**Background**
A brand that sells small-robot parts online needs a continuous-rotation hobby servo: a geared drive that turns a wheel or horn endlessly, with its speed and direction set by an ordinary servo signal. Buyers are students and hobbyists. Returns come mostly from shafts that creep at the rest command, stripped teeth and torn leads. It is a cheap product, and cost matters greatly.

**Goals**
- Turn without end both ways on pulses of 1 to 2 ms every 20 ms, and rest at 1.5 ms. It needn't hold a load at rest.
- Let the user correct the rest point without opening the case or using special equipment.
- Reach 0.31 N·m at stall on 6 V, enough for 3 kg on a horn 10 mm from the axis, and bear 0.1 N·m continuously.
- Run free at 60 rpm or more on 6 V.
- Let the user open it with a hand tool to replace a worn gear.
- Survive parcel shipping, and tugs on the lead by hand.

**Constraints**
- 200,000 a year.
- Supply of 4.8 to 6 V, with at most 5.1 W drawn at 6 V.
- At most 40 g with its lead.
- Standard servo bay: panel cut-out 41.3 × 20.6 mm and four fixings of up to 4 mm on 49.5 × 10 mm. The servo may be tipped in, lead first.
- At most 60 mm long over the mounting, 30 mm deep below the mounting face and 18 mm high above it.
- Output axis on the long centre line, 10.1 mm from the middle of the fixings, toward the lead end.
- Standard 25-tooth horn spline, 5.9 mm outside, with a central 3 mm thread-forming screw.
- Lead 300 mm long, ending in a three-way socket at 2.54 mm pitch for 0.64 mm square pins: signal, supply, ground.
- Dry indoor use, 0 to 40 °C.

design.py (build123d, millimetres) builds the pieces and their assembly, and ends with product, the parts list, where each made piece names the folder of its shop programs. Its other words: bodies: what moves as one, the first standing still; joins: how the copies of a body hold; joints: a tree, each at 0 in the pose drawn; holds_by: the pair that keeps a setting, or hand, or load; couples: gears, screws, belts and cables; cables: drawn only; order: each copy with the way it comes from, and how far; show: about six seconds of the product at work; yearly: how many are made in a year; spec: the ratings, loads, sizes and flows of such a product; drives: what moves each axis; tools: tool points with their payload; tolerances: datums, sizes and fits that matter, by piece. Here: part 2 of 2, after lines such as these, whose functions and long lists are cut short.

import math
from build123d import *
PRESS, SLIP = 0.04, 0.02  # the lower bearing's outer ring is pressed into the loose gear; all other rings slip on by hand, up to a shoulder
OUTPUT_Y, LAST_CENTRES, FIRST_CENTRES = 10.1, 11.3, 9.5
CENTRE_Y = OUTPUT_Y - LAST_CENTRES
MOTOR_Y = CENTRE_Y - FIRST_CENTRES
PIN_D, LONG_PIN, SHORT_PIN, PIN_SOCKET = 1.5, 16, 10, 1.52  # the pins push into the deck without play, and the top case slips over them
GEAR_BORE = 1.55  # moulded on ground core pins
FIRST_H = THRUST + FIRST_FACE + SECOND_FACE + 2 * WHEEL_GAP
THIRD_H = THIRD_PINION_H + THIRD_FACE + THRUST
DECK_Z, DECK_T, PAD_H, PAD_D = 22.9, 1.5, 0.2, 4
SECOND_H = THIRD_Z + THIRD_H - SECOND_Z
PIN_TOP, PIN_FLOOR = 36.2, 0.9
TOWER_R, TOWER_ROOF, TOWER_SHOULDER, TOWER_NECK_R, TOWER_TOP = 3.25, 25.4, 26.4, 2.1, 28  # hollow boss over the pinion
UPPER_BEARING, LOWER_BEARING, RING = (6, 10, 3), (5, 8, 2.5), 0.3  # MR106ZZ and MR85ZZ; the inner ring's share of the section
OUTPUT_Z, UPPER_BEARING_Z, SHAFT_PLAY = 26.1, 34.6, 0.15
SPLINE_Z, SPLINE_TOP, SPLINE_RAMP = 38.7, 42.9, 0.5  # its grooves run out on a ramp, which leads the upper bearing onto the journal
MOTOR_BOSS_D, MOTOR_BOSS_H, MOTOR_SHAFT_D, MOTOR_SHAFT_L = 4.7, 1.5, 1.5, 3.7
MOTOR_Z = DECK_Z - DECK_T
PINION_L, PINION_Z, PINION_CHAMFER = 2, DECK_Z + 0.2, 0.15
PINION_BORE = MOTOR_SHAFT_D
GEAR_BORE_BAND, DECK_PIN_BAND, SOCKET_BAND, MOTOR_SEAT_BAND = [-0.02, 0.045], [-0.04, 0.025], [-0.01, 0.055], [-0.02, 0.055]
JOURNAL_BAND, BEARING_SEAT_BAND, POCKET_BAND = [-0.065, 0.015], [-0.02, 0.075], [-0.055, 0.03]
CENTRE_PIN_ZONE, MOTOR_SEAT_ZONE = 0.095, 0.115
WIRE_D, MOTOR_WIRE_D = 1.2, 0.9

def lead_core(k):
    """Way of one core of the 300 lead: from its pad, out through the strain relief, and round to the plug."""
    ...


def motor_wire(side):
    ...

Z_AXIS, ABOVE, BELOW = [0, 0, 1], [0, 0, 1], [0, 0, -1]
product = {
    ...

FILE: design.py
    "tools": [{"on": "Output gear-1", "at": [0, OUTPUT_Y, SPLINE_TOP], "payload_kg": 3}],  # the rating is 3 kg on a horn at 10 from the axis, at stall
    # Supply: one rail, 4.8 to 6 V from the host's receiver or battery, 0.15 A running and 0.85 A stalled, on the red and brown cores (26 AWG) to J1.
    # Logic: 3.3 V, 2 mA, from the regulator U5 to the timing circuit U1 to U4 and the trimmer RV1, which is soldered to the board.
    # Command: a pulse of 1 to 2 ms every 20 ms on the orange core, to J1, U1, U2 and U4.
    # Motor: the H-bridge Q1 to Q4 (4 A, with 0.08 ms of dead time) feeds it from J2 through the two red wires (28 AWG);
    # the same wires bring its back-EMF to U1.
    # There is no brake, encoder or stop button: between drive pulses, and without a command, the bridge is open and the motor coasts.
    # The bridge also stays open after a reversed command until the back-EMF is under 0.05 V, and for 30 s once the motor has drawn over 0.5 A for 5 s.
    "cables": [
        *[{"d": WIRE_D, "finish": colour, "through": lead_core(k)} for k, colour in ((-1, "#f08a24 plastic"), (0, "#d8262c plastic"), (1, "#6a3028 plastic"))],
        *[{"d": MOTOR_WIRE_D, "finish": "#d8262c plastic", "through": motor_wire(side)} for side in (-1, 1)],
    ],
    "order": [
        {"put": ["Middle case-1"]},
        {"group": "motor", "steps": [{"put": ["Motor-1", "Motor shaft-1"]}, {"put": ["Motor pinion-1"], "from": ABOVE, "travel": 5}]},
        {"put": ["@motor"], "from": BELOW, "travel": 25},
        {"put": ["Motor screw-1", "Motor screw-2"], "from": ABOVE, "travel": 10},
        {"put": ["Centre pin-1", "Short pin-1"], "from": ABOVE, "travel": 12},
        {"put": ["First gear-1"], "from": ABOVE, "travel": 15},
        {"put": ["Second gear-1"], "from": ABOVE, "travel": 12},
        {"group": "output", "steps": [{"put": ["Output gear-1"]}, {"put": ["Lower bearing outer ring-1", "Lower bearing inner ring-1"], "from": BELOW, "travel": 5}]},
        {"put": ["@output"], "from": ABOVE, "travel": 12},
        {"put": ["Third gear-1"], "from": ABOVE, "travel": 18},
        {"put": ["Upper bearing inner ring-1", "Upper bearing outer ring-1"], "from": ABOVE, "travel": 10},  # slips on, so no force crosses the lower bearing
        {"put": ["Top case-1"], "from": ABOVE, "travel": 18},
        {"group": "board", "steps": [{"put": ["Control board-1"]}, {"put": ["Trimmer-1", "Trimmer rotor-1"], "from": ABOVE, "travel": 5}]},
        {"put": ["@board"], "from": BELOW, "travel": 12},
        {"group": "cover", "steps": [{"put": ["Bottom cover-1"]}, {"put": ["Strain relief-1"], "from": ABOVE, "travel": 6}]},
        {"put": ["@cover"], "from": BELOW, "travel": 8},
        {"put": [f"Case screw-{n}" for n in (1, 2, 3, 4)], "from": BELOW, "travel": 35},
        {"put": ["Label-1"], "from": ABOVE, "travel": 8},
        # the plug comes crimped on the lead, which is drawn through the strain relief and soldered on before the board goes in
        {"put": ["Plug-1", "Plug contact-1", "Plug contact-2", "Plug contact-3"], "from": ABOVE, "travel": 10},
    ],
    "tolerances": {
        "Middle case": {"features": [
            {"at": [0, CENTRE_Y, MOTOR_Z], "d": PIN_D, "size": DECK_PIN_BAND, "position": CENTRE_PIN_ZONE},
            {"at": [0, MOTOR_Y, TOWER_TOP - 1], "d": PIN_D, "size": DECK_PIN_BAND},
            {"at": [0, MOTOR_Y, DECK_Z - DECK_T / 2], "d": MOTOR_BOSS_D + SLIP, "size": MOTOR_SEAT_BAND, "position": MOTOR_SEAT_ZONE},
            {"at": [0, OUTPUT_Y, OUTPUT_Z + 1], "d": LOWER_BEARING[0] - SLIP, "size": JOURNAL_BAND}]},
        "Top case": {"features": [
            *[{"at": [0, y, PIN_TOP - 0.5], "d": PIN_SOCKET, "size": SOCKET_BAND} for y in (CENTRE_Y, MOTOR_Y)],
            {"at": [0, OUTPUT_Y, UPPER_BEARING_Z + 1], "d": UPPER_BEARING[1] + SLIP, "size": BEARING_SEAT_BAND}]},
        **{name: {"features": [{"at": [0, 0, height - 1], "d": GEAR_BORE, "size": GEAR_BORE_BAND}]}
           for name, height in (("First gear", FIRST_H), ("Second gear", SECOND_H), ("Third gear", THIRD_H))},
        "Output gear": {"features": [
            {"at": [0, 0, 1], "d": LOWER_BEARING[1] - PRESS, "size": POCKET_BAND},
            {"at": [0, 0, UPPER_BEARING_Z - OUTPUT_Z + 1], "d": UPPER_BEARING[0] - SLIP, "size": JOURNAL_BAND}]},
        "Motor pinion": {"features": [{"at": [0, 0, PINION_L / 2], "d": PINION_BORE, "size": "H9"}]},
    },
    "show": [
        {"move": {"output": 720}, "seconds": 2.2, "steady": True},
        {"move": {"trim": 20}, "seconds": 0.6},
        {"move": {"output": -360}, "seconds": 3.2, "steady": True},
    ],
    "spec": {
        "grams": 36, "volts": 6, "watts": 5.1,
        "work": [{"drive": "motor", "by": "motor", "out": "output", "newtons": 317, "rated": 2.1}],  # both in N mm
        "loads": [{"joint": "output", "newton_metres": 0.317}],
    },
}
